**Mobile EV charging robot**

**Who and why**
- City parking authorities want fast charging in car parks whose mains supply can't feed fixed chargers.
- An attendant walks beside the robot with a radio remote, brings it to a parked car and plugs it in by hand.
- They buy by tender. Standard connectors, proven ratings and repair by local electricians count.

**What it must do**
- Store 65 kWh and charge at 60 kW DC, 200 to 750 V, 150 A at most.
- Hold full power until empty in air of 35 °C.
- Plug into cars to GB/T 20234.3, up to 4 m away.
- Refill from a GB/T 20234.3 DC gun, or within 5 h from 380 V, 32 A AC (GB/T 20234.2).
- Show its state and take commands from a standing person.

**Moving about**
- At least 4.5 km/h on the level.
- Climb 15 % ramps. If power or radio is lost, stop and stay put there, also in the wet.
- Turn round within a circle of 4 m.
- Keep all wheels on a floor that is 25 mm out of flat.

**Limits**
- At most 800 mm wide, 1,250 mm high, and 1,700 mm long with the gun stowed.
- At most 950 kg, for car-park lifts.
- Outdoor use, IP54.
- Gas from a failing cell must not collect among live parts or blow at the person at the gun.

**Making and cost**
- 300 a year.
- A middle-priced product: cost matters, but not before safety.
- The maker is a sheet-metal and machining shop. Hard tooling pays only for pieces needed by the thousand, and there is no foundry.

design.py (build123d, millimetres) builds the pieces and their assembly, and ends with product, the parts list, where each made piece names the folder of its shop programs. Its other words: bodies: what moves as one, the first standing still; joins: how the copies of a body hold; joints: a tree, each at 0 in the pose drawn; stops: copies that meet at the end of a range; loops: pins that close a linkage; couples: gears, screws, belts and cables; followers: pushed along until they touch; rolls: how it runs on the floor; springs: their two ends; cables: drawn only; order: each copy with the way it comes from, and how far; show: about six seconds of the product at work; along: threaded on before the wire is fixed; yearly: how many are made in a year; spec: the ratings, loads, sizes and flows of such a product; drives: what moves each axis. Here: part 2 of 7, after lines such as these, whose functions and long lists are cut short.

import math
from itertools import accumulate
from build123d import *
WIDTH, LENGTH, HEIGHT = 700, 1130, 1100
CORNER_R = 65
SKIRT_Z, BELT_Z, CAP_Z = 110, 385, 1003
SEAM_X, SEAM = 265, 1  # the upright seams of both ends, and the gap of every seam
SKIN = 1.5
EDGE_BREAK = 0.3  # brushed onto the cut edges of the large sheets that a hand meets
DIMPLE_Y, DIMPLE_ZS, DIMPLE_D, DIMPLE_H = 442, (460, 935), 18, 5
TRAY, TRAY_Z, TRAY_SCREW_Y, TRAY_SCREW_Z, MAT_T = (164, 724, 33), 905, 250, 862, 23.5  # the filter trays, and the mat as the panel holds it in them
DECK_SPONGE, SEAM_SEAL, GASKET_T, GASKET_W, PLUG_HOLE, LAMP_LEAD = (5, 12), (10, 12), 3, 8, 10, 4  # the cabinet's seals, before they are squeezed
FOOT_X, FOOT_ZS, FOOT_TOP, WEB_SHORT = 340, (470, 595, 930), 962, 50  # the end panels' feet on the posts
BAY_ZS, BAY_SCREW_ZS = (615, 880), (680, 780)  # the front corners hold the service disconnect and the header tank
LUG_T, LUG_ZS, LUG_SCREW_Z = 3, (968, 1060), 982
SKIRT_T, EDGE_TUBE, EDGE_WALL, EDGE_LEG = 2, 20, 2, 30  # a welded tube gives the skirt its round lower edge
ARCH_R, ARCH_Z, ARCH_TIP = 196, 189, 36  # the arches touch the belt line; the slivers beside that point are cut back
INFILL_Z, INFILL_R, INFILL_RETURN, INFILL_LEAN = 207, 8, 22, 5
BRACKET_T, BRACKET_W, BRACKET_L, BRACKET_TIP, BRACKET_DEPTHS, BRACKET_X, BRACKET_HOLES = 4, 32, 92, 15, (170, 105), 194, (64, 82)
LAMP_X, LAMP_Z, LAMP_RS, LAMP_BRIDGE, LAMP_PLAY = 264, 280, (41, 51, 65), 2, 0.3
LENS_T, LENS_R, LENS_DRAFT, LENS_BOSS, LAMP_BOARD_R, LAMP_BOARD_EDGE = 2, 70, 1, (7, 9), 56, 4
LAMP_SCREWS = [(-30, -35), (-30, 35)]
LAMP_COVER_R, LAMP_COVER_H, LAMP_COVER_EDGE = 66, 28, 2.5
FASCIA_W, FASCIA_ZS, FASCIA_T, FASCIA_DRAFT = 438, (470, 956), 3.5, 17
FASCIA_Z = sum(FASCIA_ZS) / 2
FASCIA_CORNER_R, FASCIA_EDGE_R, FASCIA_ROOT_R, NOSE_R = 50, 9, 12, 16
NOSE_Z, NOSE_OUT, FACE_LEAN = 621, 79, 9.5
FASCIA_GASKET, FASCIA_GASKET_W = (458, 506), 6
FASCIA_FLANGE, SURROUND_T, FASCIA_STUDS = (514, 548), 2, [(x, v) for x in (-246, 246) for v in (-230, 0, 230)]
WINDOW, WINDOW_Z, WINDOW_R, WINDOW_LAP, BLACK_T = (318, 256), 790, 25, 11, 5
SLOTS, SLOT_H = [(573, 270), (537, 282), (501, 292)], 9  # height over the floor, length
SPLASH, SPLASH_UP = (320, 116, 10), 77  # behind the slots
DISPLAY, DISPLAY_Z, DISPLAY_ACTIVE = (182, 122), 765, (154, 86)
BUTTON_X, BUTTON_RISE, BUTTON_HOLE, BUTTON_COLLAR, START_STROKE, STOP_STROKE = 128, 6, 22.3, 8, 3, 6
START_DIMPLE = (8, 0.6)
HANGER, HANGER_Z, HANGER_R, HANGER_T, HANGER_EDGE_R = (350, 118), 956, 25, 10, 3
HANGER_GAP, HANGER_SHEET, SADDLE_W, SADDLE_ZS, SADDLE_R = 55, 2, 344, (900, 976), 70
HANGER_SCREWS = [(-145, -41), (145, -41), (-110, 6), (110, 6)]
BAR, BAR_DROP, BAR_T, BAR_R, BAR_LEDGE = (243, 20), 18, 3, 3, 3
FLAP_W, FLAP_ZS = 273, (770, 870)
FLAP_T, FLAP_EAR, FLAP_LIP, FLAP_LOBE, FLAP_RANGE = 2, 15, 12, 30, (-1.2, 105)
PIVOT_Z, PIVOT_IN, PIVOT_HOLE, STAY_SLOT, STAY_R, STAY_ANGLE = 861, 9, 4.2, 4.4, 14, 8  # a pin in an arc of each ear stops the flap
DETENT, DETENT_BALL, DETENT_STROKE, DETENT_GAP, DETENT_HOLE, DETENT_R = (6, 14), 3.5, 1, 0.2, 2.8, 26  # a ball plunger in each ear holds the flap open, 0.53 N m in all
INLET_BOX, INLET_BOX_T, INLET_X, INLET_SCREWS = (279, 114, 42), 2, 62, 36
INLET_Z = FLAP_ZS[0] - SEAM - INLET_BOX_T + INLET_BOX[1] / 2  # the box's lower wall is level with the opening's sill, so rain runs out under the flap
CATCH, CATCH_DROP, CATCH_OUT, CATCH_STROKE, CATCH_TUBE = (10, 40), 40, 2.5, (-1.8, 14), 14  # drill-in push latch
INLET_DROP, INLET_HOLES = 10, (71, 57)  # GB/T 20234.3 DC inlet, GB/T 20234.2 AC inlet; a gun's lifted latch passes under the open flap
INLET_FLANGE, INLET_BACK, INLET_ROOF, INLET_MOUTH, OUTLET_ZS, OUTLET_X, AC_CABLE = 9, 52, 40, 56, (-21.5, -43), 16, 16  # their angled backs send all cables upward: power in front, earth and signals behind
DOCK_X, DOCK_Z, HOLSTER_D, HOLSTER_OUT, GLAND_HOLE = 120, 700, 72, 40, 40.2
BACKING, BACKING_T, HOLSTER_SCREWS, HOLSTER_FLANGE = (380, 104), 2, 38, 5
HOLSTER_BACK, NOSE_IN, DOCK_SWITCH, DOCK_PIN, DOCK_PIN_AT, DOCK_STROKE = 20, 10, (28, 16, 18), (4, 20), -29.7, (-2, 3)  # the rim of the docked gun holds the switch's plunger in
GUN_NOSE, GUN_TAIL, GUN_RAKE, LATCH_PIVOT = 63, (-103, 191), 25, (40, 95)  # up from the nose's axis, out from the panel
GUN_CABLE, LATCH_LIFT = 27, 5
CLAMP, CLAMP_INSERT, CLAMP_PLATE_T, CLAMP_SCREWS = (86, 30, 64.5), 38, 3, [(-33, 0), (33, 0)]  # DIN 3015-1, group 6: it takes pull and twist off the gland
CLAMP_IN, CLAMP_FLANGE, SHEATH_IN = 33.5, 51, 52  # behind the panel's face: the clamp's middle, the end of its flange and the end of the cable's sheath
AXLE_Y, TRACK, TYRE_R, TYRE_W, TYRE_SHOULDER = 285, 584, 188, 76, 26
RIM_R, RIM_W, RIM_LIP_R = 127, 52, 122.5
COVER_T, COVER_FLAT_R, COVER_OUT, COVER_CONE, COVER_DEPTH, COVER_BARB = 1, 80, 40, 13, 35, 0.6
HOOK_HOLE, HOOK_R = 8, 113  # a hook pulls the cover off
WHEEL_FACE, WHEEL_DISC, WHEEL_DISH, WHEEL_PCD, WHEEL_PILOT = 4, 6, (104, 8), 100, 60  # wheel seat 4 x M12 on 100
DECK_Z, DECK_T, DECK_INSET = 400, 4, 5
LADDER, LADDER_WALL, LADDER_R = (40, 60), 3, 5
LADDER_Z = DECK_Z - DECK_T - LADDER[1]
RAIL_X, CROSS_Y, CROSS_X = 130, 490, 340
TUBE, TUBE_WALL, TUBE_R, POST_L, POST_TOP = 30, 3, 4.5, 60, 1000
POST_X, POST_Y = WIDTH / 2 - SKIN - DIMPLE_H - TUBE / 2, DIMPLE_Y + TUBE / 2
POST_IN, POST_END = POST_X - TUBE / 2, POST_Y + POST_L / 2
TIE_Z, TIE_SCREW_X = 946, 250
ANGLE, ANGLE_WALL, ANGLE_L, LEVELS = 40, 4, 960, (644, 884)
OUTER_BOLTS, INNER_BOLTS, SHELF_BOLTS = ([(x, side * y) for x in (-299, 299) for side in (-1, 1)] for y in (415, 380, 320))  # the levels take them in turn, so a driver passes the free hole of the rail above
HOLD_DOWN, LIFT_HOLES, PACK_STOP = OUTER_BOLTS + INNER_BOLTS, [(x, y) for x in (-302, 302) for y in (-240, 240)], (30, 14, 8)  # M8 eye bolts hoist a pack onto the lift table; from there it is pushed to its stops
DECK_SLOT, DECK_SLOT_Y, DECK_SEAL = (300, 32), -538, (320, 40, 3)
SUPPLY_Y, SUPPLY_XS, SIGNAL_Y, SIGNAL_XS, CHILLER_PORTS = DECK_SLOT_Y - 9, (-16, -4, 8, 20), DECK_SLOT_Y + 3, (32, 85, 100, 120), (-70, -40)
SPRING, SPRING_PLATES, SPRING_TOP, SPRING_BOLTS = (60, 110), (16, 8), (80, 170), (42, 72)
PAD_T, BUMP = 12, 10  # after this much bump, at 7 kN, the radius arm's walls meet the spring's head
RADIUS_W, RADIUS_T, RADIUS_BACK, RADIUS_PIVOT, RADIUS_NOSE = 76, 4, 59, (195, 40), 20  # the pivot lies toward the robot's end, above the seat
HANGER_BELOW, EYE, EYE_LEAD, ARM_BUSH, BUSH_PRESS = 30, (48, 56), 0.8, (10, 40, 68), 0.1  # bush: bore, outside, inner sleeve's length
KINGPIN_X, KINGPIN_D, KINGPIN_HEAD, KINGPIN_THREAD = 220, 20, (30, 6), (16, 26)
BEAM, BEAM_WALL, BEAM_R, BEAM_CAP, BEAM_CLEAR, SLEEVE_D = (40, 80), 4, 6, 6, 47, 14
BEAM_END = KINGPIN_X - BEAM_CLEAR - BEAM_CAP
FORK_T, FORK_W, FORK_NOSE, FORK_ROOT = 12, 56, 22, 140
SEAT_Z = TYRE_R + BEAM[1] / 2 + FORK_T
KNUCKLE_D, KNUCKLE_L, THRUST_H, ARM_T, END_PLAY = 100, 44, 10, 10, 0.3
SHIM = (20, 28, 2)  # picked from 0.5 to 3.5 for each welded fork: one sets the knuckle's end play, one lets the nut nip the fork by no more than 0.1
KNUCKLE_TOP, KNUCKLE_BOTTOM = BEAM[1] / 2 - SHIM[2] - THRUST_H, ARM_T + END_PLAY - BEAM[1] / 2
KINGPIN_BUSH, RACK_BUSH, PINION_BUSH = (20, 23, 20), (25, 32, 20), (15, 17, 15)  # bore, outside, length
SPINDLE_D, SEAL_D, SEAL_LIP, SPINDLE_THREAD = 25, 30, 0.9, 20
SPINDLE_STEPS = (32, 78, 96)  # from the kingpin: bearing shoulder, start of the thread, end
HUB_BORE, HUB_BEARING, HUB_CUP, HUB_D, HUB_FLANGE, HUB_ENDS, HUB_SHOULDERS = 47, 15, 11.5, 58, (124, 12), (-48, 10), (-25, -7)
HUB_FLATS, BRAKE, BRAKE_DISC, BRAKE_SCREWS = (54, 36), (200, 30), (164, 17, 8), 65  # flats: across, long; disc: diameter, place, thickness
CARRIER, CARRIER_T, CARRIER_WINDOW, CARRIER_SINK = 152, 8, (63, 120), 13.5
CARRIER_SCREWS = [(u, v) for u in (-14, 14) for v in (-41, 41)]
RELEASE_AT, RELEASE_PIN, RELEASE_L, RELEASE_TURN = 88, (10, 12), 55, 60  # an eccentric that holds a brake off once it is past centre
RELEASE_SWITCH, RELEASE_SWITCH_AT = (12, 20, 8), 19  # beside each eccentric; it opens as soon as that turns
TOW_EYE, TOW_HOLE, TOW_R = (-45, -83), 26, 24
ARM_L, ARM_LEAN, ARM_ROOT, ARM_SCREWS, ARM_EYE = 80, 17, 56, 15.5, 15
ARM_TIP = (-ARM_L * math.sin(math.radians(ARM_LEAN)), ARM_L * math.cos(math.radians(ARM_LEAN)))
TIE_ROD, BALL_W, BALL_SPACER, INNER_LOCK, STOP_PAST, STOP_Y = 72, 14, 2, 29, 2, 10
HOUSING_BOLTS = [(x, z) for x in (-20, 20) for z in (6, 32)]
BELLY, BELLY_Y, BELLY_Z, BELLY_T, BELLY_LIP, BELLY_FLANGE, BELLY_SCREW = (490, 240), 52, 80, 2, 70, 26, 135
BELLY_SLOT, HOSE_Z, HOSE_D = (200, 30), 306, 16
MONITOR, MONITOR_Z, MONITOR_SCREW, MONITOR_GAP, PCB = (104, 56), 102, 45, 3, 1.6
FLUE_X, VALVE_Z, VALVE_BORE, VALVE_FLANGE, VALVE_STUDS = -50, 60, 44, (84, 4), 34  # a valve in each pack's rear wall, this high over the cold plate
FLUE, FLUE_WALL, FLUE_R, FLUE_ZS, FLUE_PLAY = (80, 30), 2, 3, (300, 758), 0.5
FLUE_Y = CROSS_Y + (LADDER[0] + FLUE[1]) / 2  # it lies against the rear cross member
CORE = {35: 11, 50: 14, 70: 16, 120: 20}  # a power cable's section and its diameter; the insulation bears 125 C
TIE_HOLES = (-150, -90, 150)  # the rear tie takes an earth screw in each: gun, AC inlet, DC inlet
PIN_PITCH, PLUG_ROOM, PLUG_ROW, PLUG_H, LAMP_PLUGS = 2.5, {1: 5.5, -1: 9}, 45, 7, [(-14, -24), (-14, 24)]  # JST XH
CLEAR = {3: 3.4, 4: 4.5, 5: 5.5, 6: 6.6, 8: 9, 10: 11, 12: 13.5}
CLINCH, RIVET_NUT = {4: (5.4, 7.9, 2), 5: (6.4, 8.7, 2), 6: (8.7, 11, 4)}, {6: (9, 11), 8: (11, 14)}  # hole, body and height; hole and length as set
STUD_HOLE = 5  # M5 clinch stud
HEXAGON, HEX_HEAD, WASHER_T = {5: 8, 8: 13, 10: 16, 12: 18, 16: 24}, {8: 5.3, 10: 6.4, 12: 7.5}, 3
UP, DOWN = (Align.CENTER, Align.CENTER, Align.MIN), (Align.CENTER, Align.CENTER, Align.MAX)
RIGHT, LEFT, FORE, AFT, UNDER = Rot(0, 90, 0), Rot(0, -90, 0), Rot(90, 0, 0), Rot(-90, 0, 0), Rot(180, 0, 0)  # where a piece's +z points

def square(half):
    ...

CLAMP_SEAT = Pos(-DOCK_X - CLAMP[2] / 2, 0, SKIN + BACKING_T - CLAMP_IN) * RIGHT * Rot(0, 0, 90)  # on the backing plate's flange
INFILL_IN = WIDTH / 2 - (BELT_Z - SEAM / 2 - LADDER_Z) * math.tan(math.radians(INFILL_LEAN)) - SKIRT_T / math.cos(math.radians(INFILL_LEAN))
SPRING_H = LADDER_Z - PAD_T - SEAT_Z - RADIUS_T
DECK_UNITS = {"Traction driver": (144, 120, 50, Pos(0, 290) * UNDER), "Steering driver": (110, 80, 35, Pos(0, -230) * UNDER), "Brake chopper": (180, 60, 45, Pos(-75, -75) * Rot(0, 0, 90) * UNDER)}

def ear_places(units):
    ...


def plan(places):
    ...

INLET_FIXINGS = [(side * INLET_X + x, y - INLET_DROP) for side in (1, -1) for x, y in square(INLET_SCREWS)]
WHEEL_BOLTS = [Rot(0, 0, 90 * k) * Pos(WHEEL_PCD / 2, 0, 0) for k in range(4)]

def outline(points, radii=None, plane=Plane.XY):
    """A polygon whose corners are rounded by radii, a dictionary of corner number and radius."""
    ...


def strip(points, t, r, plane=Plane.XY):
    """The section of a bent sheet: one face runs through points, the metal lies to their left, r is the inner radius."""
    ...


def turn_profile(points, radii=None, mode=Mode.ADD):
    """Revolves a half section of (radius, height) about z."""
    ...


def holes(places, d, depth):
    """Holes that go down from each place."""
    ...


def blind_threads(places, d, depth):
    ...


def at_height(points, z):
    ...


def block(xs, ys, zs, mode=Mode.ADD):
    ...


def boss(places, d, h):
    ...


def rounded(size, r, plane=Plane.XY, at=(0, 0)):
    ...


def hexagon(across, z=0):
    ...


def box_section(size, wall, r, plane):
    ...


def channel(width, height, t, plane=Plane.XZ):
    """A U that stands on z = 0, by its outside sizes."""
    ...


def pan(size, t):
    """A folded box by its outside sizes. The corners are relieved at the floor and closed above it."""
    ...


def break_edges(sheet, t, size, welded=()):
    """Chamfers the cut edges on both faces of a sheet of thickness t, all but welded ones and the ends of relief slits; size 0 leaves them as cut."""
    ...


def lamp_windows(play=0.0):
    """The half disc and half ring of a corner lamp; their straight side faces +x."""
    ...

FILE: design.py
def make_infill(edge=EDGE_BREAK):
    """Hangs from its top edge at z = 0."""
    bottom, axle = INFILL_Z - BELT_Z, ARCH_Z - BELT_Z + SEAM / 2
    start = bottom + INFILL_R + 2 * SKIRT_T
    foot = AXLE_Y - math.sqrt(ARCH_R ** 2 - (start - axle) ** 2)
    with BuildPart() as infill:
        block((-SKIRT_T, 0), (ARCH_TIP - AXLE_Y, AXLE_Y - ARCH_TIP), (start, 0))
        holes([Pos(0, side * AXLE_Y, axle) * RIGHT for side in (-1, 1)], 2 * ARCH_R, SKIRT_T)
        extrude(strip([(-INFILL_RETURN, bottom), (0, bottom), (0, start)], SKIRT_T, INFILL_R, Plane.XZ), foot, both=True)
        cut = INFILL_RETURN - INFILL_R - 2 * SKIRT_T
        for side in (-1, 1):  # the return's corners stay clear of the tyres at full bump
            extrude(outline([(-INFILL_RETURN, side * foot), (cut - INFILL_RETURN, side * foot), (-INFILL_RETURN, side * (foot - 2 * cut))], plane=Plane.XY.offset(bottom)), SKIRT_T, dir=(0, 0, 1), mode=Mode.SUBTRACT)
        break_edges(infill, SKIRT_T, edge)
    return infill.part


def gusset(depth, lean):
    """An angle whose flange is screwed up at z = 0; the edge of its web carries the sheet, at y = 0."""
    slope, square_part = math.tan(math.radians(lean)), 2 * BRACKET_T + 2
    front = [(square_part * slope, 0), (square_part * slope, -square_part)] if lean else [(0, 0)]
    with BuildPart() as bracket:
        extrude(strip([(BRACKET_W / 2, -depth), (BRACKET_W / 2, 0), (-BRACKET_W / 2, 0)], BRACKET_T, BRACKET_T, Plane.XZ), BRACKET_L, dir=(0, 1, 0))
        extrude(outline([*front, (depth * slope, -depth), (depth * slope + BRACKET_TIP, -depth), (BRACKET_L, -square_part), (BRACKET_L, 0)], plane=Plane.YZ), BRACKET_W, both=True, mode=Mode.INTERSECT)
        holes([(0, y, 0) for y in BRACKET_HOLES], CLEAR[6], BRACKET_T)
    return bracket.part


def make_skirt_bracket_left():
    return gusset(BRACKET_DEPTHS[0], 0)


def make_skirt_bracket_right():
    with BuildPart() as bracket:
        mirror(make_skirt_bracket_left(), Plane.YZ)
    return bracket.part


def make_infill_bracket():
    return gusset(BRACKET_DEPTHS[1], INFILL_LEAN)


def make_lamp_lens():
    d, h = LENS_BOSS
    with BuildPart() as lens:
        Cylinder(LENS_R, LENS_T, align=UP)
        block((0, LENS_R), (-LENS_R, LENS_R), (0, LENS_T), Mode.SUBTRACT)
        extrude(lamp_windows(LAMP_PLAY), -SKIRT_T, taper=LENS_DRAFT)
        extrude(lamp_windows(LAMP_PLAY + LENS_T).moved(Pos(0, 0, LENS_T)), -LENS_T, taper=LENS_DRAFT, mode=Mode.SUBTRACT)
        with Locations(*at_height(LAMP_SCREWS, LENS_T)):
            Cone(d / 2 + 0.2, d / 2, h, align=UP)
        holes(at_height(LAMP_SCREWS, LENS_T + h), 2.4, h)
    return lens.part


def make_lamp_board():
    with BuildPart() as board:
        Cylinder(LAMP_BOARD_R, PCB, align=UP)
        block((-LAMP_BOARD_EDGE, LAMP_BOARD_R), (-LAMP_BOARD_R, LAMP_BOARD_R), (0, PCB), Mode.SUBTRACT)
        holes(at_height(LAMP_SCREWS, PCB), 3.2, PCB)
    return board.part


def lamp_cup(inset):
    """The cover's shape, smaller all round by inset."""
    with BuildPart() as cup:
        with BuildSketch():
            Circle(LAMP_COVER_R - inset)
            with Locations((-inset, 0)):
                Rectangle(2 * LAMP_COVER_R, 3 * LAMP_COVER_R, align=(Align.MIN, Align.CENTER), mode=Mode.SUBTRACT)
            fillet(vertices(), 2 * LAMP_COVER_EDGE - inset)
        extrude(amount=LAMP_COVER_H - inset, taper=LENS_DRAFT)
        fillet(cup.edges().group_by(Axis.Z)[-1], LAMP_COVER_EDGE - inset)
    return cup.part


def make_lamp_cover():
    """Bonded to the lens's flange, it shuts the board in against the wheels' spray."""
    with BuildPart() as cover:
        add(lamp_cup(0))
        add(lamp_cup(SKIN), mode=Mode.SUBTRACT)
        holes(at_height(LAMP_PLUGS, LAMP_COVER_H), PLUG_HOLE, SKIN)
    return cover.part


# ---- Screen end ----
def fascia_body(inset):
    """The raised shape, smaller all round by inset; z points out of the robot and y up."""
    slope, lean, sunk, tall = math.tan(math.radians(FASCIA_DRAFT)), math.tan(math.radians(FACE_LEAN)), 12, 100
    low, high, nose = (z - FASCIA_Z for z in (*FASCIA_ZS, NOSE_Z))
    x, top = (size - inset * math.hypot(1, slope) for size in (FASCIA_W / 2, high))
    foot = NOSE_OUT / (nose - low)
    face_z, foot_z = NOSE_OUT - inset * math.hypot(1, lean), NOSE_OUT - inset * math.hypot(1, foot)
    tip = (face_z - foot_z) / (foot + lean)
    side = [(nose - (foot_z + sunk) / foot, -sunk), (high + sunk, -sunk), (high + sunk, face_z - lean * (high + sunk - nose)), (nose + tip, face_z - lean * tip)]
    with BuildPart() as body:
        extrude(outline([(-x - sunk * slope, -sunk), (x + sunk * slope, -sunk), (x - tall * slope, tall), (tall * slope - x, tall)], plane=Plane.XZ), FASCIA_W, both=True)
        extrude(outline([(2 * low, -sunk), (top + sunk * slope, -sunk), (top - tall * slope, tall), (2 * low, tall)], plane=Plane.YZ), FASCIA_W, both=True, mode=Mode.INTERSECT)
        fillet([e for e in body.edges() if e.center().Y > high / 2 and abs(e.tangent_at(0).Z) > 0.5], FASCIA_CORNER_R - inset)
        extrude(outline(side, {3: NOSE_R - inset}, Plane.YZ), FASCIA_W, both=True, mode=Mode.INTERSECT)
        crown = [f for f in body.faces() if f.normal_at().Z > 0.7]
        fillet([e for f in crown for e in f.edges() if abs(e.center().X) > x / 2 or e.center().Y > high / 2], FASCIA_EDGE_R - inset)
    return body.part


def fascia_openings():
    with BuildSketch() as sketch:
        with Locations((0, WINDOW_Z - FASCIA_Z)):
            RectangleRounded(*WINDOW, WINDOW_R)
        for z, length in SLOTS:
            with Locations((0, z - FASCIA_Z)):
                SlotOverall(length, SLOT_H)
    return sketch.sketch


def fascia_form(inset, plate):
    """The raised shape on a plate of this size, blended into it all round."""
    floor = -SURROUND_T - inset
    with BuildPart() as form:
        add(fascia_body(inset))
        split(bisect_by=Plane.XY.offset(floor))
        with Locations((0, 0, floor)):
            Box(*plate, align=DOWN)
        fillet(form.faces().filter_by(Plane.XY).sort_by(Axis.Z)[-1].inner_wires()[0].edges(), FASCIA_ROOT_R + inset)
    return form.part


def make_fascia():
    with BuildPart() as fascia:
        add(fascia_form(0, (*FASCIA_FLANGE, FASCIA_T)))
        add(fascia_form(FASCIA_T, (WIDTH, WIDTH, FASCIA_T)), mode=Mode.SUBTRACT)
        extrude(fascia_openings(), 2 * NOSE_OUT, mode=Mode.SUBTRACT)
        holes(at_height(FASCIA_STUDS, -SURROUND_T), 6, FASCIA_T)
    return fascia.part


def make_fascia_surround():
    """Stiffens the front panel round its opening, carries the fascia's studs, and is the stop for its gasket."""
    with BuildPart() as surround:
        extrude(rounded(FASCIA_FLANGE, 8), -SURROUND_T)
        extrude(rounded([size + 2 * FASCIA_GASKET_W + 2 for size in FASCIA_GASKET], 8), -SURROUND_T, mode=Mode.SUBTRACT)
        holes(FASCIA_STUDS, STUD_HOLE, SURROUND_T)
    return surround.part


def make_splash_guard():
    with BuildPart() as guard:
        extrude(rounded(SPLASH[:2], 8), -SPLASH[2])
    return guard.part


def make_black_panel():
    stretch = 1 / math.cos(math.radians(FACE_LEAN))
    with BuildPart() as panel:
        with BuildSketch():
            with Locations((0, (WINDOW_Z - DISPLAY_Z) * stretch)):
                RectangleRounded(WINDOW[0] + 2 * WINDOW_LAP, WINDOW[1] * stretch + 2 * WINDOW_LAP, WINDOW_R + WINDOW_LAP)
            RectangleRounded(DISPLAY[0] + 0.6, DISPLAY[1] + 0.6, 2, mode=Mode.SUBTRACT)
            with Locations((-BUTTON_X, BUTTON_RISE), (BUTTON_X, BUTTON_RISE)):
                Circle(BUTTON_HOLE / 2, mode=Mode.SUBTRACT)
        extrude(amount=-BLACK_T)
    return panel.part


def make_display():
    with BuildPart() as display:
        extrude(rounded(DISPLAY, 2), -BLACK_T)
        extrude(rounded((DISPLAY[0] + 20, DISPLAY[1] + 20), 4, Plane.XY.offset(-BLACK_T)), -4)
        extrude(rounded(DISPLAY, 6, Plane.XY.offset(-BLACK_T)), -30)
        with Locations((0, 0, -0.5)):
            Box(*DISPLAY_ACTIVE, 0.5, align=UP, mode=Mode.SUBTRACT)
    return display.part


def make_button_body():
    collar = BUTTON_COLLAR
    with BuildPart() as body:
        turn_profile([(0, -40), (10.5, -40), (10.5, -16), (11, -16), (11, 0), (14.5, 0), (14.5, collar - 1), (13.5, collar), (8, collar), (8, -STOP_STROKE), (0, -STOP_STROKE)])
    return body.part


def make_start_cap():
    under = BUTTON_COLLAR + START_STROKE
    with BuildPart() as cap:
        turn_profile([(0, 0), (7.9, 0), (7.9, under), (12.5, under), (12.5, under + 4), (0, under + 4)], {4: 3})
        holes([(0, 0, under + 4)], *START_DIMPLE)
    return cap.part


def make_stop_head():
    under = BUTTON_COLLAR + STOP_STROKE
    with BuildPart() as head:
        turn_profile([(0, 0), (7.9, 0), (7.9, under), (20, under), (20, under + 10), (0, under + 13)], {4: 5})
    return head.part


# ---- Cable end ----
def make_hanger_saddle():
    x, (low, high) = SADDLE_W / 2, (z - HANGER_Z for z in SADDLE_ZS)
    with BuildPart() as saddle:
        extrude(strip([(x, low), (x, high), (-x, high), (-x, low)], HANGER_SHEET, SADDLE_R - HANGER_SHEET), HANGER_GAP, dir=(0, 0, -1))
    return saddle.part


def make_hanger_plate():
    with BuildPart() as plate:
        extrude(rounded((HANGER[0] - 1, HANGER[1] - 1), HANGER_R - 0.5), HANGER_SHEET)
        holes(at_height(HANGER_SCREWS, HANGER_SHEET), CLEAR[3], HANGER_SHEET)
        holes([(0, -BAR_DROP, HANGER_SHEET)], 7, HANGER_SHEET)
    return plate.part


BAR_SEAT, BAR_WELL = (BAR[0] + 0.4, BAR[1] + 0.4), (BAR[0] - 2 * BAR_LEDGE, BAR[1] - 2 * BAR_LEDGE)
HANGER_PILOT = (2.3, 8.2)


def make_hanger_cover():
    with BuildPart() as cover:
        extrude(rounded(HANGER, HANGER_R), HANGER_T)
        fillet(cover.edges().group_by(Axis.Z)[-1], HANGER_EDGE_R)
        extrude(rounded(BAR_SEAT, BAR_R + 0.2, Plane.XY.offset(HANGER_T), (0, -BAR_DROP)), -BAR_T, mode=Mode.SUBTRACT)
        extrude(rounded(BAR_WELL, BAR_R + 0.2, at=(0, -BAR_DROP)), HANGER_T, mode=Mode.SUBTRACT)
        holes([Pos(x, y, 0) * UNDER for x, y in HANGER_SCREWS], *HANGER_PILOT)
    return cover.part


def make_light_bar():
    with BuildPart() as bar:
        extrude(rounded(BAR, BAR_R), BAR_T)
    return bar.part


def make_led_strip():
    with BuildPart() as leds:
        Box(230, 10, 1, align=UP)
        with GridLocations(16.5, 1, 14, 1):
            Box(5, 5, 2.6, align=UP)
    return leds.part


FLAP_AXES = [(Pos(side * INLET_BOX[0] / 2, PIVOT_Z - INLET_Z, INLET_BOX[2] + SKIN - PIVOT_IN) * Rot(STAY_ANGLE, 0, 0), way) for side, way in ((1, RIGHT), (-1, LEFT))]
FLAP_PINS, DETENT_SEATS = ([axis * Pos(0, -r, 0) * way for axis, way in FLAP_AXES for r in radii] for radii in ((0, STAY_R), (DETENT_R,)))
CATCH_SEAT = INLET_BOX[2] + SKIN - FLAP_T - CATCH_OUT


def make_inlet_box():
    with BuildPart() as box:  # its corners are welded shut
        pan(INLET_BOX, INLET_BOX_T)
        for side, d in zip((1, -1), INLET_HOLES):
            holes([(side * INLET_X, -INLET_DROP, INLET_BOX_T)], d, INLET_BOX_T)
        holes(at_height(INLET_FIXINGS, INLET_BOX_T), CLEAR[5], INLET_BOX_T)
        holes([(0, -CATCH_DROP, INLET_BOX_T)], CATCH[0] + 0.5, INLET_BOX_T)
        holes(FLAP_PINS, CLINCH[4][0], INLET_BOX_T)
        holes(DETENT_SEATS, CLINCH[6][0], INLET_BOX_T)
    return box.part


def make_flap():
    """Hangs from its pivots at z = 0, and opens upward."""
    (low, high), x, relief = (z - PIVOT_Z for z in FLAP_ZS), FLAP_W / 2, 2 * FLAP_T + 0.5
    with BuildPart() as flap:
        extrude(strip([(-x, FLAP_EAR), (-x, 0), (x, 0), (x, FLAP_EAR)], FLAP_T, FLAP_T, Plane.XY.offset(low + relief)), high - low - relief, dir=(0, 0, 1))
        extrude(strip([(0, low + 2 * relief), (0, low), (FLAP_LIP, low)], FLAP_T, FLAP_T, Plane.YZ), x - relief, both=True)
        with BuildSketch(Plane.YZ, mode=Mode.PRIVATE) as lobe:
            with Locations((PIVOT_IN, 0)):
                Circle(FLAP_LOBE)
            Polygon((PIVOT_IN, high), (PIVOT_IN, low), (2 * FLAP_LOBE, low), (2 * FLAP_LOBE, 2.5 * high), (FLAP_EAR, high), align=None, mode=Mode.INTERSECT)
        for start in (-x, x - FLAP_T):
            extrude(lobe.sketch.moved(Pos(start, 0, 0)), FLAP_T, dir=(1, 0, 0))
        spare = math.degrees((STAY_SLOT - 4) / 2 / STAY_R)
        with BuildSketch(Plane.YZ):
            with BuildLine() as arc:
                CenterArc((PIVOT_IN, 0), STAY_R, STAY_ANGLE - 90 + FLAP_RANGE[0] + spare, FLAP_RANGE[1] - FLAP_RANGE[0] - 2 * spare)
            SlotArc(arc.wire(), STAY_SLOT)
        extrude(amount=x, both=True, mode=Mode.SUBTRACT)
        holes([Pos(x, PIVOT_IN, 0) * RIGHT], PIVOT_HOLE, FLAP_W)
        holes([Pos(x, PIVOT_IN, 0) * Rot(STAY_ANGLE + FLAP_RANGE[1], 0, 0) * Pos(0, 0, -DETENT_R) * RIGHT], DETENT_HOLE, FLAP_W)
    return flap.part


def make_detent():
    """A ball plunger's sleeve; its nose is z = 0, and its spring lies inside."""
    d, length = DETENT
    with BuildPart() as sleeve:
        Cylinder(d / 2, length, align=DOWN)
        chamfer(sleeve.edges().filter_by(GeomType.CIRCLE), 0.5)
        holes([(0, 0)], DETENT_BALL + 0.1, 0.6 * length)
        block((-d, d), (-0.5, 0.5), (-length, 1.2 - length), Mode.SUBTRACT)
    return sleeve.part


def make_detent_ball():
    with BuildPart() as ball:
        Sphere(DETENT_BALL / 2)
    return ball.part


def make_inlet(hole, pins, cores):
    """A vehicle inlet whose flange lies behind the box's floor; pins: x, y and diameter of each socket; cores: x and diameter of each power cable."""
    r = hole / 2 - 0.5
    with BuildPart() as inlet:
        extrude(rounded((2 * INLET_SCREWS + 16,) * 2, 8, Plane.XY.offset(-INLET_BOX_T)), -INLET_FLANGE)
        turn_profile([(0, -INLET_BACK), (r, -INLET_BACK), (r, 30), (r - 3, 30), (r - 3, 26), (0, 26)])
        block((-r, r), (0, INLET_ROOF), (-INLET_BACK, -INLET_BOX_T))
        for x, z, d in [(x, OUTLET_ZS[0], d) for x, d in cores] + [(side * OUTLET_X, OUTLET_ZS[1], 7) for side in (-1, 1)]:
            boss([Pos(x, INLET_ROOF, z) * AFT], d + 4, INLET_MOUTH - INLET_ROOF)
        turn_profile([(r - 6, -22), (r - 3, -22), (r - 3, 30), (r - 6, 30)], mode=Mode.SUBTRACT)  # takes the plug's nose
        block((-7, 7), (r - 2, r), (10, 18), Mode.SUBTRACT)  # the latch's notch
        for x, y, d in pins:
            holes([(x, y, 26)], d, 40)
        holes(at_height(square(INLET_SCREWS), -INLET_BOX_T), 5, INLET_FLANGE)
    return inlet.part


def make_dc_inlet():
    return make_inlet(INLET_HOLES[0], [(-16, 0, 18), (16, 0, 18), (0, -19, 11), (-13, -19, 6), (13, -19, 6), (-10, 19, 6), (10, 19, 6), (0, 22, 5), (0, 12, 5)], [(side * OUTLET_X, CORE[50]) for side in (-1, 1)])


def make_ac_inlet():
    return make_inlet(INLET_HOLES[1], [(-14, 0, 9), (0, 0, 9), (14, 0, 9), (-7, -13, 9), (7, -13, 9), (-7, 12, 6), (7, 12, 6)], [(0, AC_CABLE)])


def make_catch_tube():
    return make_ring(CATCH[0], CATCH_TUBE, CATCH_SEAT - INLET_BOX_T)


def make_flap_catch():
    r, length = CATCH[0] / 2 + 0.05, CATCH[1]  # over its crush ribs
    with BuildPart() as catch:
        turn_profile([(0, -length), (r - 0.8, -length), (r, 0.8 - length), (r, 0), (6.25, 0), (6.25, 0.6), (3.35, 0.6), (3.35, 2 - length), (0, 2 - length)])
    return catch.part


def make_catch_plunger():
    with BuildPart() as plunger:
        boss([(0, 0, CATCH_OUT - 2 * CATCH_STROKE[1])], 6.5, 2 * CATCH_STROKE[1])
    return plunger.part


def make_backing_plate():
    """Its end beside the gland is folded inward, and carries the cable clamp."""
    x, tip = CLAMP_SEAT.position.X, SKIN + BACKING_T - CLAMP_FLANGE
    with BuildPart() as plate:
        extrude(strip([(x, tip), (x, 0), (BACKING[0] / 2, 0)], BACKING_T, BACKING_T, Plane.XZ), BACKING[1] / 2, both=True)
        fillet(plate.edges().filter_by(Axis.Z).group_by(Axis.X)[-1] + plate.edges().filter_by(Axis.X).group_by(Axis.Z)[0], 8)
        holes([CLAMP_SEAT * Pos(*at) for at in CLAMP_SCREWS], CLINCH[6][0], BACKING_T)
        holes([(DOCK_X, 0, BACKING_T)], HOLSTER_D + 0.6, BACKING_T)
        holes([(-DOCK_X, 0, BACKING_T)], GLAND_HOLE + 0.6, BACKING_T)
        holes([(DOCK_X + x, y, BACKING_T) for x, y in square(HOLSTER_SCREWS)], STUD_HOLE, BACKING_T)
    return plate.part


def make_holster():
    r, back = HOLSTER_D / 2, -SKIN - BACKING_T
    with BuildPart() as holster:
        extrude(rounded((2 * HOLSTER_SCREWS + 18,) * 2, 8, Plane.XY.offset(back)), -HOLSTER_FLANGE)
        turn_profile([(0, -HOLSTER_BACK), (r, -HOLSTER_BACK), (r, HOLSTER_OUT), (0, HOLSTER_OUT)], {2: 1.5})
        with Locations((0, DOCK_PIN_AT, -HOLSTER_BACK)):
            Box(*DOCK_SWITCH, align=DOWN)
        holes([(0, DOCK_PIN_AT, -NOSE_IN)], DOCK_PIN[0] + 0.1, DOCK_PIN[1] - DOCK_STROKE[0])
        holes([(0, 0, HOLSTER_OUT)], GUN_NOSE + 0.6, HOLSTER_OUT + NOSE_IN + 2)  # GB/T 20234.3 nose
        block((-7, 7), (r - 3, r), (20, 28), Mode.SUBTRACT)  # the latch's notch
        holes(at_height(square(HOLSTER_SCREWS), back), CLEAR[5], HOLSTER_FLANGE)
    return holster.part


def make_holster_plunger():
    with BuildPart() as plunger:
        boss([UNDER], *DOCK_PIN)
    return plunger.part

def make_gun():
    """GB/T 20234.3 DC gun; z points out of the robot and y up."""
    grip = [(31, 70), (31, 190), (16, 200), (0, 174), (-52, 176), (-89, 220), (-117, 162), (-30, 92), (-30, 70)]
    guard = [(26, 186), (-36, 241), (-86, 214), (-76, 200), (-38, 224), (8, 184)]
    with BuildPart() as gun:
        extrude(outline(grip, {1: 12, 4: 20, 7: 20}, Plane.YZ), 26, both=True)
        fillet([e for f in gun.faces().filter_by(Axis.X) for e in f.edges()], 7)
        extrude(outline(guard, {1: 18, 4: 10}, Plane.YZ), 13, both=True)
        turn_profile([(0, -NOSE_IN), (GUN_NOSE / 2 - 1, -NOSE_IN), (GUN_NOSE / 2, 2 - NOSE_IN), (GUN_NOSE / 2, HOLSTER_OUT), (35, HOLSTER_OUT), (35, 84), (26, 104), (0, 104)], {5: 10})
        holes([(0, 0, HOLSTER_OUT - 2)], GUN_NOSE - 4, 50)
        for x, y, d in ((-16, 0, 12), (16, 0, 12), (0, -19, 6)):  # power and earth; the signal pins are left out
            boss([Pos(x, y, HOLSTER_OUT - 2) * UNDER], d, 40)
        with Locations(Pos(0, *GUN_TAIL) * Rot(90 - GUN_RAKE, 0, 0)):
            Cone(18, 15, 16)
        for side in (-1, 1):
            block((side * 6.2, side * 11), (24, LATCH_PIVOT[0] + 4), (LATCH_PIVOT[1] - 8, LATCH_PIVOT[1] + 8))
    return gun.part


def make_gun_latch():
    y = LATCH_PIVOT[0]
    with BuildPart() as latch:
        extrude(outline([(y + 3, 21), (y + 3, 158), (y - 3, 158), (y - 3, 27.8), (y - 6.5, 27.8), (y - 6.5, 25), (y - 2, 21)], plane=Plane.YZ), 6, both=True)
    return latch.part


def make_gland():
    with BuildPart() as gland:
        turn_profile([(0, -18), (20, -18), (20, 0), (25, 0), (25, 46), (0, 46)], {4: 11})
        extrude(hexagon(53), 10)
        extrude(hexagon(53, 12), 17)
        holes([(0, 0, 46)], GUN_CABLE + 0.6, 64)
    return gland.part


def make_clamp_half():
    with BuildPart() as half:  # its ribs, and the groove that keys the insert, are left off
        extrude(rounded(CLAMP[:2], 3), CLAMP[2] / 2)
        holes([Pos(0, CLAMP[1] / 2, CLAMP[2] / 2) * AFT], CLAMP_INSERT, CLAMP[1])
        holes(at_height(CLAMP_SCREWS, CLAMP[2] / 2), CLEAR[6], CLAMP[2] / 2)
    return half.part


def make_clamp_insert():
    """As the sheath holds it open; its free bore is 25."""
    return make_ring(GUN_CABLE, CLAMP_INSERT, CLAMP[1])


def make_clamp_plate():
    with BuildPart() as plate:
        extrude(rounded(CLAMP[:2], 3), CLAMP_PLATE_T)
        holes(at_height(CLAMP_SCREWS, CLAMP_PLATE_T), CLEAR[6], CLAMP_PLATE_T)
    return plate.part


# ---- Wheels; z points outboard from the tyre's middle ----
def make_tyre():
    side, wall = TYRE_W / 2, RIM_R + 13
    with BuildPart() as tyre:
        turn_profile([(RIM_R, -RIM_W / 2), (wall, -side), (TYRE_R, -side), (TYRE_R, side), (wall, side), (RIM_R, RIM_W / 2)], {1: 25, 2: TYRE_SHOULDER, 3: TYRE_SHOULDER, 4: 25})
    return tyre.part


def make_rim():
    """Four nubs hold the cover, whose skirt springs past them."""
    edge, seat, back, bore, (flat, dish) = RIM_W / 2, COVER_OUT - COVER_DEPTH, WHEEL_FACE + WHEEL_DISC, RIM_LIP_R + 1, WHEEL_DISH
    with BuildPart() as rim:
        turn_profile([(WHEEL_PILOT / 2 + 0.05, WHEEL_FACE), (flat, WHEEL_FACE), (flat + dish, WHEEL_FACE - dish), (RIM_R - 4, WHEEL_FACE - dish), (RIM_R - 4, -edge), (RIM_R, -edge), (RIM_R, edge), (bore, edge),
                      (bore, seat - 0.2), (RIM_LIP_R - 3, seat - 0.2), (RIM_LIP_R - 3, back - dish), (flat + dish + 2.5, back - dish), (flat + 2.5, back), (WHEEL_PILOT / 2 + 0.05, back)])
        with Locations(*[Rot(0, 0, 45 + 90 * k) * Pos(bore + 0.2, 0, seat + 5.5) * LEFT for k in range(4)]):
            Cone(5, 2, bore + 0.2 - RIM_LIP_R, align=UP)
        holes([place * Pos(0, 0, back) for place in WHEEL_BOLTS], CLEAR[12], WHEEL_DISC)
    return rim.part


def cover_section():
    r = RIM_LIP_R - 0.1
    return strip([(0, 0), (COVER_FLAT_R, 0), (r, COVER_CONE), (r, COVER_DEPTH - 4), (r + COVER_BARB, COVER_DEPTH)], COVER_T, 2 * COVER_T, Plane.XZ)


COVER_SLOPE = COVER_CONE / (RIM_LIP_R - 0.1 - COVER_FLAT_R)
HOOK = Pos(HOOK_R, 0, (HOOK_R - COVER_FLAT_R) * COVER_SLOPE) * Rot(0, -math.degrees(math.atan(COVER_SLOPE)), 0) * UNDER * Pos(0, 0, COVER_T)


def make_wheel_cover():
    with BuildPart() as cover:
        revolve(cover_section(), Axis.Z)
        holes([HOOK], HOOK_HOLE, 3 * COVER_T)
    return cover.part


def make_lock_nut(d, across, h):
    with BuildPart() as nut:
        extrude(hexagon(across), h)
        holes([(0, 0, h)], d, h)
    return nut.part


# ---- Frame ----
def make_rail():
    half = CROSS_Y - LADDER[0] / 2
    with BuildPart() as rail:
        extrude(box_section(LADDER, LADDER_WALL, LADDER_R, Plane.XZ), half, both=True)
        floor = LADDER_WALL - LADDER[1] / 2
        holes([(0, BELLY_Y + side * BELLY_SCREW, floor) for side in (-1, 1)], RIVET_NUT[6][0], LADDER_WALL)
        holes([(0, axle + y, floor) for axle in (-AXLE_Y, AXLE_Y) for y in (-SPRING_BOLTS[1], SPRING_BOLTS[1])], CLEAR[12], LADDER_WALL)
    return rail.part


def make_cross_member():
    with BuildPart() as member:
        extrude(box_section(LADDER, LADDER_WALL, LADDER_R, Plane.YZ), CROSS_X, both=True)
        holes([(x, CROSS_Y - LENGTH / 2 + SKIRT_T + y, LADDER_WALL - LADDER[1] / 2) for x in (-BRACKET_X, BRACKET_X) for y in BRACKET_HOLES], RIVET_NUT[6][0], LADDER_WALL)
    return member.part


OUTRIGGER_X = RAIL_X + LADDER[0] / 2


def make_outrigger():
    with BuildPart() as outrigger:
        extrude(box_section(LADDER, LADDER_WALL, LADDER_R, Plane.YZ), CROSS_X - OUTRIGGER_X)
        holes([(INFILL_IN - OUTRIGGER_X - x, 0, LADDER_WALL - LADDER[1] / 2) for x in BRACKET_HOLES], RIVET_NUT[6][0], LADDER_WALL)
    return outrigger.part


def make_deck():
    with BuildPart() as deck:
        with BuildSketch():
            RectangleRounded(WIDTH - 2 * DECK_INSET, LENGTH - 2 * DECK_INSET, CORNER_R - DECK_INSET)
            with Locations((0, DECK_SLOT_Y)):
                SlotOverall(*DECK_SLOT, mode=Mode.SUBTRACT)
            with Locations((FLUE_X, FLUE_Y + FLUE_PLAY)):  # the flue lies against the front edge of its window
                RectangleRounded(*(size + 2 * FLUE_PLAY for size in FLUE), FLUE_R + FLUE_PLAY, mode=Mode.SUBTRACT)
        extrude(amount=-DECK_T)
        holes(OUTER_BOLTS, RIVET_NUT[8][0], DECK_T)
        holes(plan(ear_places(DECK_UNITS)), STUD_HOLE, DECK_T)
    return deck.part


def make_deck_seal():
    """Shuts the deck's slot round the cables and hoses."""
    with BuildPart() as seal:
        extrude(rounded(DECK_SEAL[:2], 8), -DECK_SEAL[2])
        for xs, y, d in ((SUPPLY_XS, SUPPLY_Y, 9), (SIGNAL_XS[:2], SIGNAL_Y, 6), (SIGNAL_XS[2:], SIGNAL_Y, LAMP_LEAD), (CHILLER_PORTS, DECK_SLOT_Y, HOSE_D)):
            holes([(x, y - DECK_SLOT_Y) for x in xs], d, DECK_SEAL[2])
    return seal.part


def make_spring_pad():
    with BuildPart() as pad:
        extrude(rounded(SPRING_TOP, 6), PAD_T)
        holes([(0, y, PAD_T) for y in (-SPRING_BOLTS[1], SPRING_BOLTS[1])], 10, PAD_T)
    return pad.part


def make_post():
    """Drilled on both sides, so that one post fits all four corners; -y is toward the robot's end."""
    with BuildPart() as post:
        extrude(box_section((TUBE, POST_L), TUBE_WALL, TUBE_R, Plane.XY), POST_TOP - DECK_Z)
        holes([Pos(TUBE / 2, POST_Y - DIMPLE_Y, z - DECK_Z) * RIGHT for z in DIMPLE_ZS], RIVET_NUT[6][0], TUBE)
        holes([Pos(0, -POST_L / 2, z - DECK_Z) * FORE for z in (*FOOT_ZS, *BAY_SCREW_ZS, LUG_SCREW_Z)], RIVET_NUT[6][0], TUBE_WALL)
    return post.part


def make_sill():
    with BuildPart() as sill:
        extrude(box_section((TUBE, TUBE), TUBE_WALL, TUBE_R, Plane.XZ), POST_Y - POST_L / 2, both=True)
        holes([(0, 0, TUBE / 2)], 7, TUBE_WALL)  # vent for welding
    return sill.part


def make_top_tie():
    with BuildPart() as tie:
        extrude(box_section((TUBE, TUBE), TUBE_WALL, TUBE_R, Plane.YZ), POST_IN, both=True)
        holes([(x, 0, TUBE / 2) for x in (-TIE_SCREW_X, TIE_SCREW_X)], RIVET_NUT[6][0], TUBE_WALL)
        holes([Pos(x, -TUBE / 2, 0) * FORE for x in TIE_HOLES], RIVET_NUT[6][0], TUBE_WALL)
    return tie.part


def make_pack_rail():
    with BuildPart() as rail:
        extrude(outline([(0, 0), (ANGLE, 0), (ANGLE, ANGLE_WALL), (ANGLE_WALL, ANGLE_WALL), (ANGLE_WALL, ANGLE), (0, ANGLE)], plane=Plane.XZ), ANGLE_L / 2, both=True)
        holes([(POST_IN - x, y, ANGLE_WALL) for x, y in HOLD_DOWN + SHELF_BOLTS if x > 0], RIVET_NUT[8][0], ANGLE_WALL)
        holes([Pos(0, y, LEVELS[1] - TRAY_SCREW_Z) * LEFT for y in (-TRAY_SCREW_Y, TRAY_SCREW_Y)], RIVET_NUT[6][0], ANGLE_WALL)
    return rail.part


def make_pack_stop():
    with BuildPart() as stop:
        Box(*PACK_STOP, align=(Align.CENTER, Align.MIN, Align.MIN))
    return stop.part


def make_arm_hanger():
    """A stub of the rails' tube; its eye lies on x, at the origin."""
    with BuildPart() as hanger:
        extrude(box_section(LADDER, LADDER_WALL, LADDER_R, Plane.XY.offset(-HANGER_BELOW)), LADDER_Z - SEAT_Z - RADIUS_PIVOT[1] + HANGER_BELOW)
        holes([Pos(LADDER[0] / 2, 0, 0) * RIGHT], EYE[0], LADDER[0])
    return hanger.part


def make_hanger_eye():
    with BuildPart() as eye:
        Cylinder(EYE[0] / 2, EYE[1])
        Cylinder(ARM_BUSH[1] / 2, EYE[1], mode=Mode.SUBTRACT)
        chamfer(eye.edges().group_by(Axis.Z)[-1].sort_by(SortBy.LENGTH)[0], EYE_LEAD)
    return eye.part


def make_arm_bush():
    bore, outside, length = ARM_BUSH
    half = [(bore / 2 + 0.05, length / 2), (bore / 2 + 3, length / 2), (bore / 2 + 3, EYE[1] / 2), (outside / 2 - 0.3, EYE[1] / 2), ((outside + BUSH_PRESS) / 2, EYE[1] / 2 - 1.5)]
    with BuildPart() as bush:
        turn_profile(half + [(r, -z) for r, z in half[::-1]])
    return bush.part


def make_radius_arm():
    """Clamped between axle and spring; it takes the forces and torques of driving, braking and steering to the frame, and its walls are the bump stop."""
    height, (reach, rise) = RADIUS_T + SPRING_H - SPRING_PLATES[1] - BUMP, RADIUS_PIVOT
    side = [(-RADIUS_BACK, 0), (reach + RADIUS_NOSE, 0), (reach + RADIUS_NOSE, height), (-BUMP, height), (-RADIUS_BACK, height / 2)]
    with BuildPart() as arm:
        extrude(channel(RADIUS_W, height, RADIUS_T), 2 * reach, both=True)
        extrude(outline(side, {2: RADIUS_NOSE, 3: RADIUS_NOSE, 4: 8}, Plane.YZ), RADIUS_W, both=True, mode=Mode.INTERSECT)
        holes([(0, y, RADIUS_T) for y in (-SPRING_BOLTS[0], SPRING_BOLTS[0])], CLEAR[10], RADIUS_T)
        holes([Pos(RADIUS_W / 2, reach, rise) * RIGHT], 10.5, RADIUS_W)
    return arm.part


def make_spring_foot():
    with BuildPart() as foot:
        extrude(rounded(SPRING, 8), SPRING_PLATES[0])
        holes([Pos(0, y, 0) * UNDER for y in (-SPRING_BOLTS[0], SPRING_BOLTS[0])], 10, SPRING_PLATES[0] - 1)
    return foot.part


def make_spring_rubber():
    low, high = SPRING_PLATES[0], SPRING_H - SPRING_PLATES[1]
    with BuildPart() as rubber:
        for z, waist in ((low, 0), ((low + high) / 2, 8), (high, 0)):
            with BuildSketch(Plane.XY.offset(z)):
                RectangleRounded(SPRING[0] - 2 - waist, SPRING[1] - 2 - waist, 12)
        loft(ruled=True)
    return rubber.part


def make_spring_head():
    with BuildPart() as head:
        extrude(rounded(SPRING_TOP, 8, Plane.XY.offset(SPRING_H)), -SPRING_PLATES[1])
        holes([(0, y, SPRING_H) for y in (-SPRING_BOLTS[1], SPRING_BOLTS[1])], CLEAR[10], SPRING_PLATES[1])
    return head.part


# ---- Front axle ----
def make_front_beam():
    with BuildPart() as beam:
        extrude(box_section(BEAM, BEAM_WALL, BEAM_R, Plane.YZ), BEAM_END, both=True)
        holes([Pos(x, -BEAM[0] / 2, z + KNUCKLE_BOTTOM) * FORE for x, z in HOUSING_BOLTS], SLEEVE_D, BEAM[0])
    return beam.part


def make_beam_sleeve():
    """Keeps the housing's bolts from crushing the beam."""
    return make_ring(CLEAR[8], SLEEVE_D, BEAM[0])


def make_beam_cap():
    with BuildPart() as cap:
        extrude(rounded(BEAM, BEAM_R), BEAM_CAP)
        holes([(STOP_Y, 0, BEAM_CAP)], 8, BEAM_CAP)
    return cap.part


def make_lower_fork():
    with BuildPart() as fork:
        extrude(outline([(FORK_ROOT - KINGPIN_X, -FORK_W / 2), (FORK_NOSE, -FORK_W / 2), (FORK_NOSE, FORK_W / 2), (FORK_ROOT - KINGPIN_X, FORK_W / 2)], {0: 6, 1: FORK_NOSE, 2: FORK_NOSE, 3: 6}), FORK_T)
        holes([(0, 0, FORK_T)], KINGPIN_D, FORK_T)
    return fork.part


def make_upper_fork():
    """It is the spring's seat too."""
    seat = RAIL_X - KINGPIN_X
    inner, outer, ear = seat - SPRING[0] / 2, seat + SPRING[0] / 2, SPRING[1] / 2 + 4
    half = [(inner, -ear), (outer, -ear), (outer, -FORK_W / 2), (FORK_NOSE, -FORK_W / 2)]
    with BuildPart() as fork:
        extrude(outline(half + [(x, -y) for x, y in half[::-1]], {0: 8, 1: 8, 2: 12, 3: FORK_NOSE, 4: FORK_NOSE, 5: 12, 6: 8, 7: 8}), FORK_T)
        holes([(0, 0, FORK_T)], KINGPIN_D, FORK_T)
        holes([(seat, y, FORK_T) for y in (-SPRING_BOLTS[0], SPRING_BOLTS[0])], 12.5, FORK_T)
    return fork.part


def make_tow_eye():
    """Welded into the corner under the beam's middle; a strap reaches it below the skirt. x points to the rear and y up."""
    (x, y), front, under = TOW_EYE, -BEAM[0] / 2, -BEAM[1] / 2
    corners = [(front, under), (front, 0), (front - 12, 0), (x - TOW_R, y + TOW_R), (x - TOW_R, y - TOW_R), (x + TOW_R, y - TOW_R), (-front - BEAM_R, under - 12), (-front - BEAM_R, under)]
    with BuildPart() as eye:
        extrude(outline(corners, {3: TOW_R, 4: TOW_R, 5: TOW_R}), FORK_T)
        holes([(x, y, FORK_T)], TOW_HOLE, FORK_T)
    return eye.part


SPINDLE_FIT, KINGPIN_FIT, RACK_FIT = 0.01, 0.03, 0.04  # clearances, taken off the shafts
ARM_THREAD, ARM_SINK, CARRIER_THREAD = 17, 18, 14


def knuckle_profile():
    shoulder, thread, end = SPINDLE_STEPS
    back, seat = -KNUCKLE_L / 2, (SPINDLE_D - SPINDLE_FIT) / 2
    return [(KNUCKLE_D / 2, back), (KNUCKLE_D / 2, -back - 1), (KNUCKLE_D / 2 - 1, -back), (SEAL_D / 2, -back), (SEAL_D / 2, shoulder - 0.5), (SEAL_D / 2 - 0.5, shoulder), (seat, shoulder),
            (seat, thread - 0.8), (seat - 0.8, thread), (SPINDLE_THREAD / 2, thread), (SPINDLE_THREAD / 2, end - 1.2), (SPINDLE_THREAD / 2 - 1.2, end)]


def make_knuckle():
    """The kingpin stands on z, the spindle points to +x."""
    profile = knuckle_profile()
    with BuildPart() as knuckle:
        revolve(outline([(profile[0][1], 0), *[(x, r) for r, x in profile], (profile[-1][1], 0)]), Axis.X)
        for zs in ((KNUCKLE_TOP, KNUCKLE_D), (-KNUCKLE_D, KNUCKLE_BOTTOM)):
            block((-KNUCKLE_L, KNUCKLE_L), (-KNUCKLE_D, KNUCKLE_D), zs, Mode.SUBTRACT)
        holes([(0, 0, KNUCKLE_TOP)], KINGPIN_BUSH[1], KNUCKLE_D)
        blind_threads([Pos(x, y, KNUCKLE_BOTTOM) * UNDER for x, y in square(ARM_SCREWS)], 8, ARM_THREAD)
        blind_threads([Pos(KNUCKLE_L / 2, y, z) * RIGHT for z, y in CARRIER_SCREWS], 6, CARRIER_THREAD)
    return knuckle.part


def kingpin_profile():
    (head, high), (thread, length), grip, r = KINGPIN_HEAD, KINGPIN_THREAD, BEAM[1] + 2 * FORK_T + SHIM[2] - 0.1, (KINGPIN_D - KINGPIN_FIT) / 2
    return [(head / 2, high), (head / 2, 0), (r - 0.3, 0), (r - 0.3, -2), (r, -3), (r, 1 - grip), (r - 0.5, -grip), (thread / 2, -grip), (thread / 2, 1.5 - grip - length), (thread / 2 - 1.5, -grip - length)]


def make_kingpin():
    profile = kingpin_profile()
    with BuildPart() as pin:
        turn_profile([(0, profile[0][1]), *profile, (0, profile[-1][1])])
        for side in (-1, 1):  # flats for a 24 mm spanner
            block((-KINGPIN_HEAD[0], KINGPIN_HEAD[0]), (side * HEXAGON[16] / 2, side * KINGPIN_HEAD[0]), (1, KINGPIN_HEAD[1]), Mode.SUBTRACT)
    return pin.part


def make_steering_arm_right():
    half, (x, y) = ARM_ROOT / 2, ARM_TIP
    with BuildPart() as arm:
        with BuildSketch():
            add(outline([(-half, -half), (half, -half), (half, ARM_SCREWS), (x + ARM_EYE, y + ARM_EYE), (x - ARM_EYE, y + ARM_EYE), (x - ARM_EYE, y - ARM_EYE), (-half, y - 2 * ARM_EYE)], {0: 10, 1: 10, 2: 20, 3: ARM_EYE, 4: ARM_EYE - 1, 5: 20, 6: 10}))
        extrude(amount=-ARM_T)
        holes([(0, 0)], KINGPIN_D + 1, ARM_T)
        holes([ARM_TIP], 10, ARM_T)
        with Locations(*[Pos(x, y, -ARM_T) * UNDER for x, y in square(ARM_SCREWS)]):
            CounterSinkHole(CLEAR[8] / 2, ARM_SINK / 2, ARM_T, 90)
    return arm.part


def make_steering_arm_left():
    with BuildPart() as arm:
        mirror(make_steering_arm_right(), Plane.XZ)
    return arm.part


def make_bush(bore, outside, length):
    with BuildPart() as bush:
        turn_profile([(bore / 2, 0), (outside / 2 - 0.2, 0), (outside / 2, 0.6), (outside / 2, length - 0.6), (outside / 2 - 0.2, length), (bore / 2, length)])
    return bush.part


def make_ring(bore, outside, height):
    with BuildPart() as ring:
        Cylinder(outside / 2, height, align=UP)
        holes([(0, 0, height)], bore, height)
    return ring.part


HUB_WAIST, HUB_LEAD, HUB_PRESS = 41, 0.6, 0.04  # P7 for the turning cups


def make_hub():
    (back, front), (inner, outer), (flange, t), lead = HUB_ENDS, HUB_SHOULDERS, HUB_FLANGE, HUB_LEAD
    r, pilot = (HUB_BORE - HUB_PRESS) / 2, WHEEL_PILOT / 2 - 0.05
    with BuildPart() as hub:
        turn_profile([(r + lead, back), (HUB_D / 2 - lead, back), (HUB_D / 2, back + lead), (HUB_D / 2, WHEEL_FACE - t), (flange / 2, WHEEL_FACE - t), (flange / 2, WHEEL_FACE), (pilot, WHEEL_FACE), (pilot, front - lead), (pilot - lead, front),
                      (r + lead, front), (r, front - lead), (r, outer), (HUB_WAIST / 2, outer), (HUB_WAIST / 2, inner), (r, inner), (r, back + lead)])
        holes([place * Pos(0, 0, WHEEL_FACE) for place in WHEEL_BOLTS], 12, t)
        for side in (-1, 1):  # the flats that drive the brake's disc
            block((-HUB_D, HUB_D), (side * HUB_FLATS[0] / 2, side * HUB_D), (back, back + HUB_FLATS[1]), Mode.SUBTRACT)
    return hub.part


def make_brake_carrier():
    """Its window clears the hub, and the fork at full lock; x points down."""
    with BuildPart() as carrier:
        extrude(rounded((CARRIER, CARRIER), 11), CARRIER_T)
        extrude(rounded(CARRIER_WINDOW[::-1], 10), CARRIER_T, mode=Mode.SUBTRACT)
        holes(at_height(square(BRAKE_SCREWS), CARRIER_T), 6, CARRIER_T)
        with Locations(*at_height(CARRIER_SCREWS, CARRIER_T)):
            CounterSinkHole(CLEAR[6] / 2, CARRIER_SINK / 2, CARRIER_T, 90)
    return carrier.part


def make_front_brake():
    """Magnet, springs, armature and end plate round the disc."""
    (d, h), (disc, start, t) = BRAKE, BRAKE_DISC
    with BuildPart() as brake:
        add(make_ring(HUB_D + 4, d, h))
        holes([(0, 0, start + t + 0.1)], disc + 4, t + 0.2)
        holes(at_height(square(BRAKE_SCREWS), h), CLEAR[6], h)
        holes([Pos(RELEASE_AT, 0, 0) * UNDER], RELEASE_PIN[0] + 0.1, RELEASE_PIN[1])
        with Locations((RELEASE_AT, RELEASE_SWITCH_AT)):
            Box(*RELEASE_SWITCH, align=DOWN)
    return brake.part


def make_brake_disc():
    d, start, t = BRAKE_DISC
    with BuildPart() as disc:
        boss([(0, 0, start)], d, t)
        with BuildSketch(Plane.XY.offset(start)):
            Circle(HUB_D / 2 + 0.04)
            Rectangle(d, HUB_FLATS[0] + 0.08, mode=Mode.INTERSECT)
        extrude(amount=t, mode=Mode.SUBTRACT)
    return disc.part


def make_release_lever():
    """Its pin goes into a brake's face at z = 0; the handle points to +y."""
    d, depth = RELEASE_PIN
    with BuildPart() as lever:
        boss([(0, 0, -depth)], d, depth + 1)
        with BuildSketch(Plane.XY.offset(1)):
            SlotCenterPoint((0, RELEASE_L / 2), (0, RELEASE_L), d + 6)
        extrude(amount=5)
    return lever.part


def make_bearing_cup():
    with BuildPart() as cup:
        turn_profile([(18.6, 0), (HUB_BORE / 2, 0), (HUB_BORE / 2, HUB_CUP), (21.9, HUB_CUP)], {1: 0.6})
    return cup.part


def make_bearing_cone():
    with BuildPart() as cone:
        turn_profile([(SPINDLE_D / 2, 0), (16, 0), (16, 1), (18.85, 1), (21.86, HUB_CUP), (17.5, HUB_CUP + 1.5), (17.5, HUB_BEARING), (SPINDLE_D / 2, HUB_BEARING)], {7: 0.6})
    return cone.part


def make_shaft_seal(bore, outside):
    with BuildPart() as seal:
        turn_profile([(bore / 2 + 1, 0), (outside / 2, 0), (outside / 2, 7), (outside / 2 - 2, 7), (outside / 2 - 2, 2), (bore / 2 + 2.5, 2), (bore / 2 + 2.5, 6), (bore / 2, 6), (bore / 2 - SEAL_LIP, 5), (bore / 2, 4)])
    return seal.part
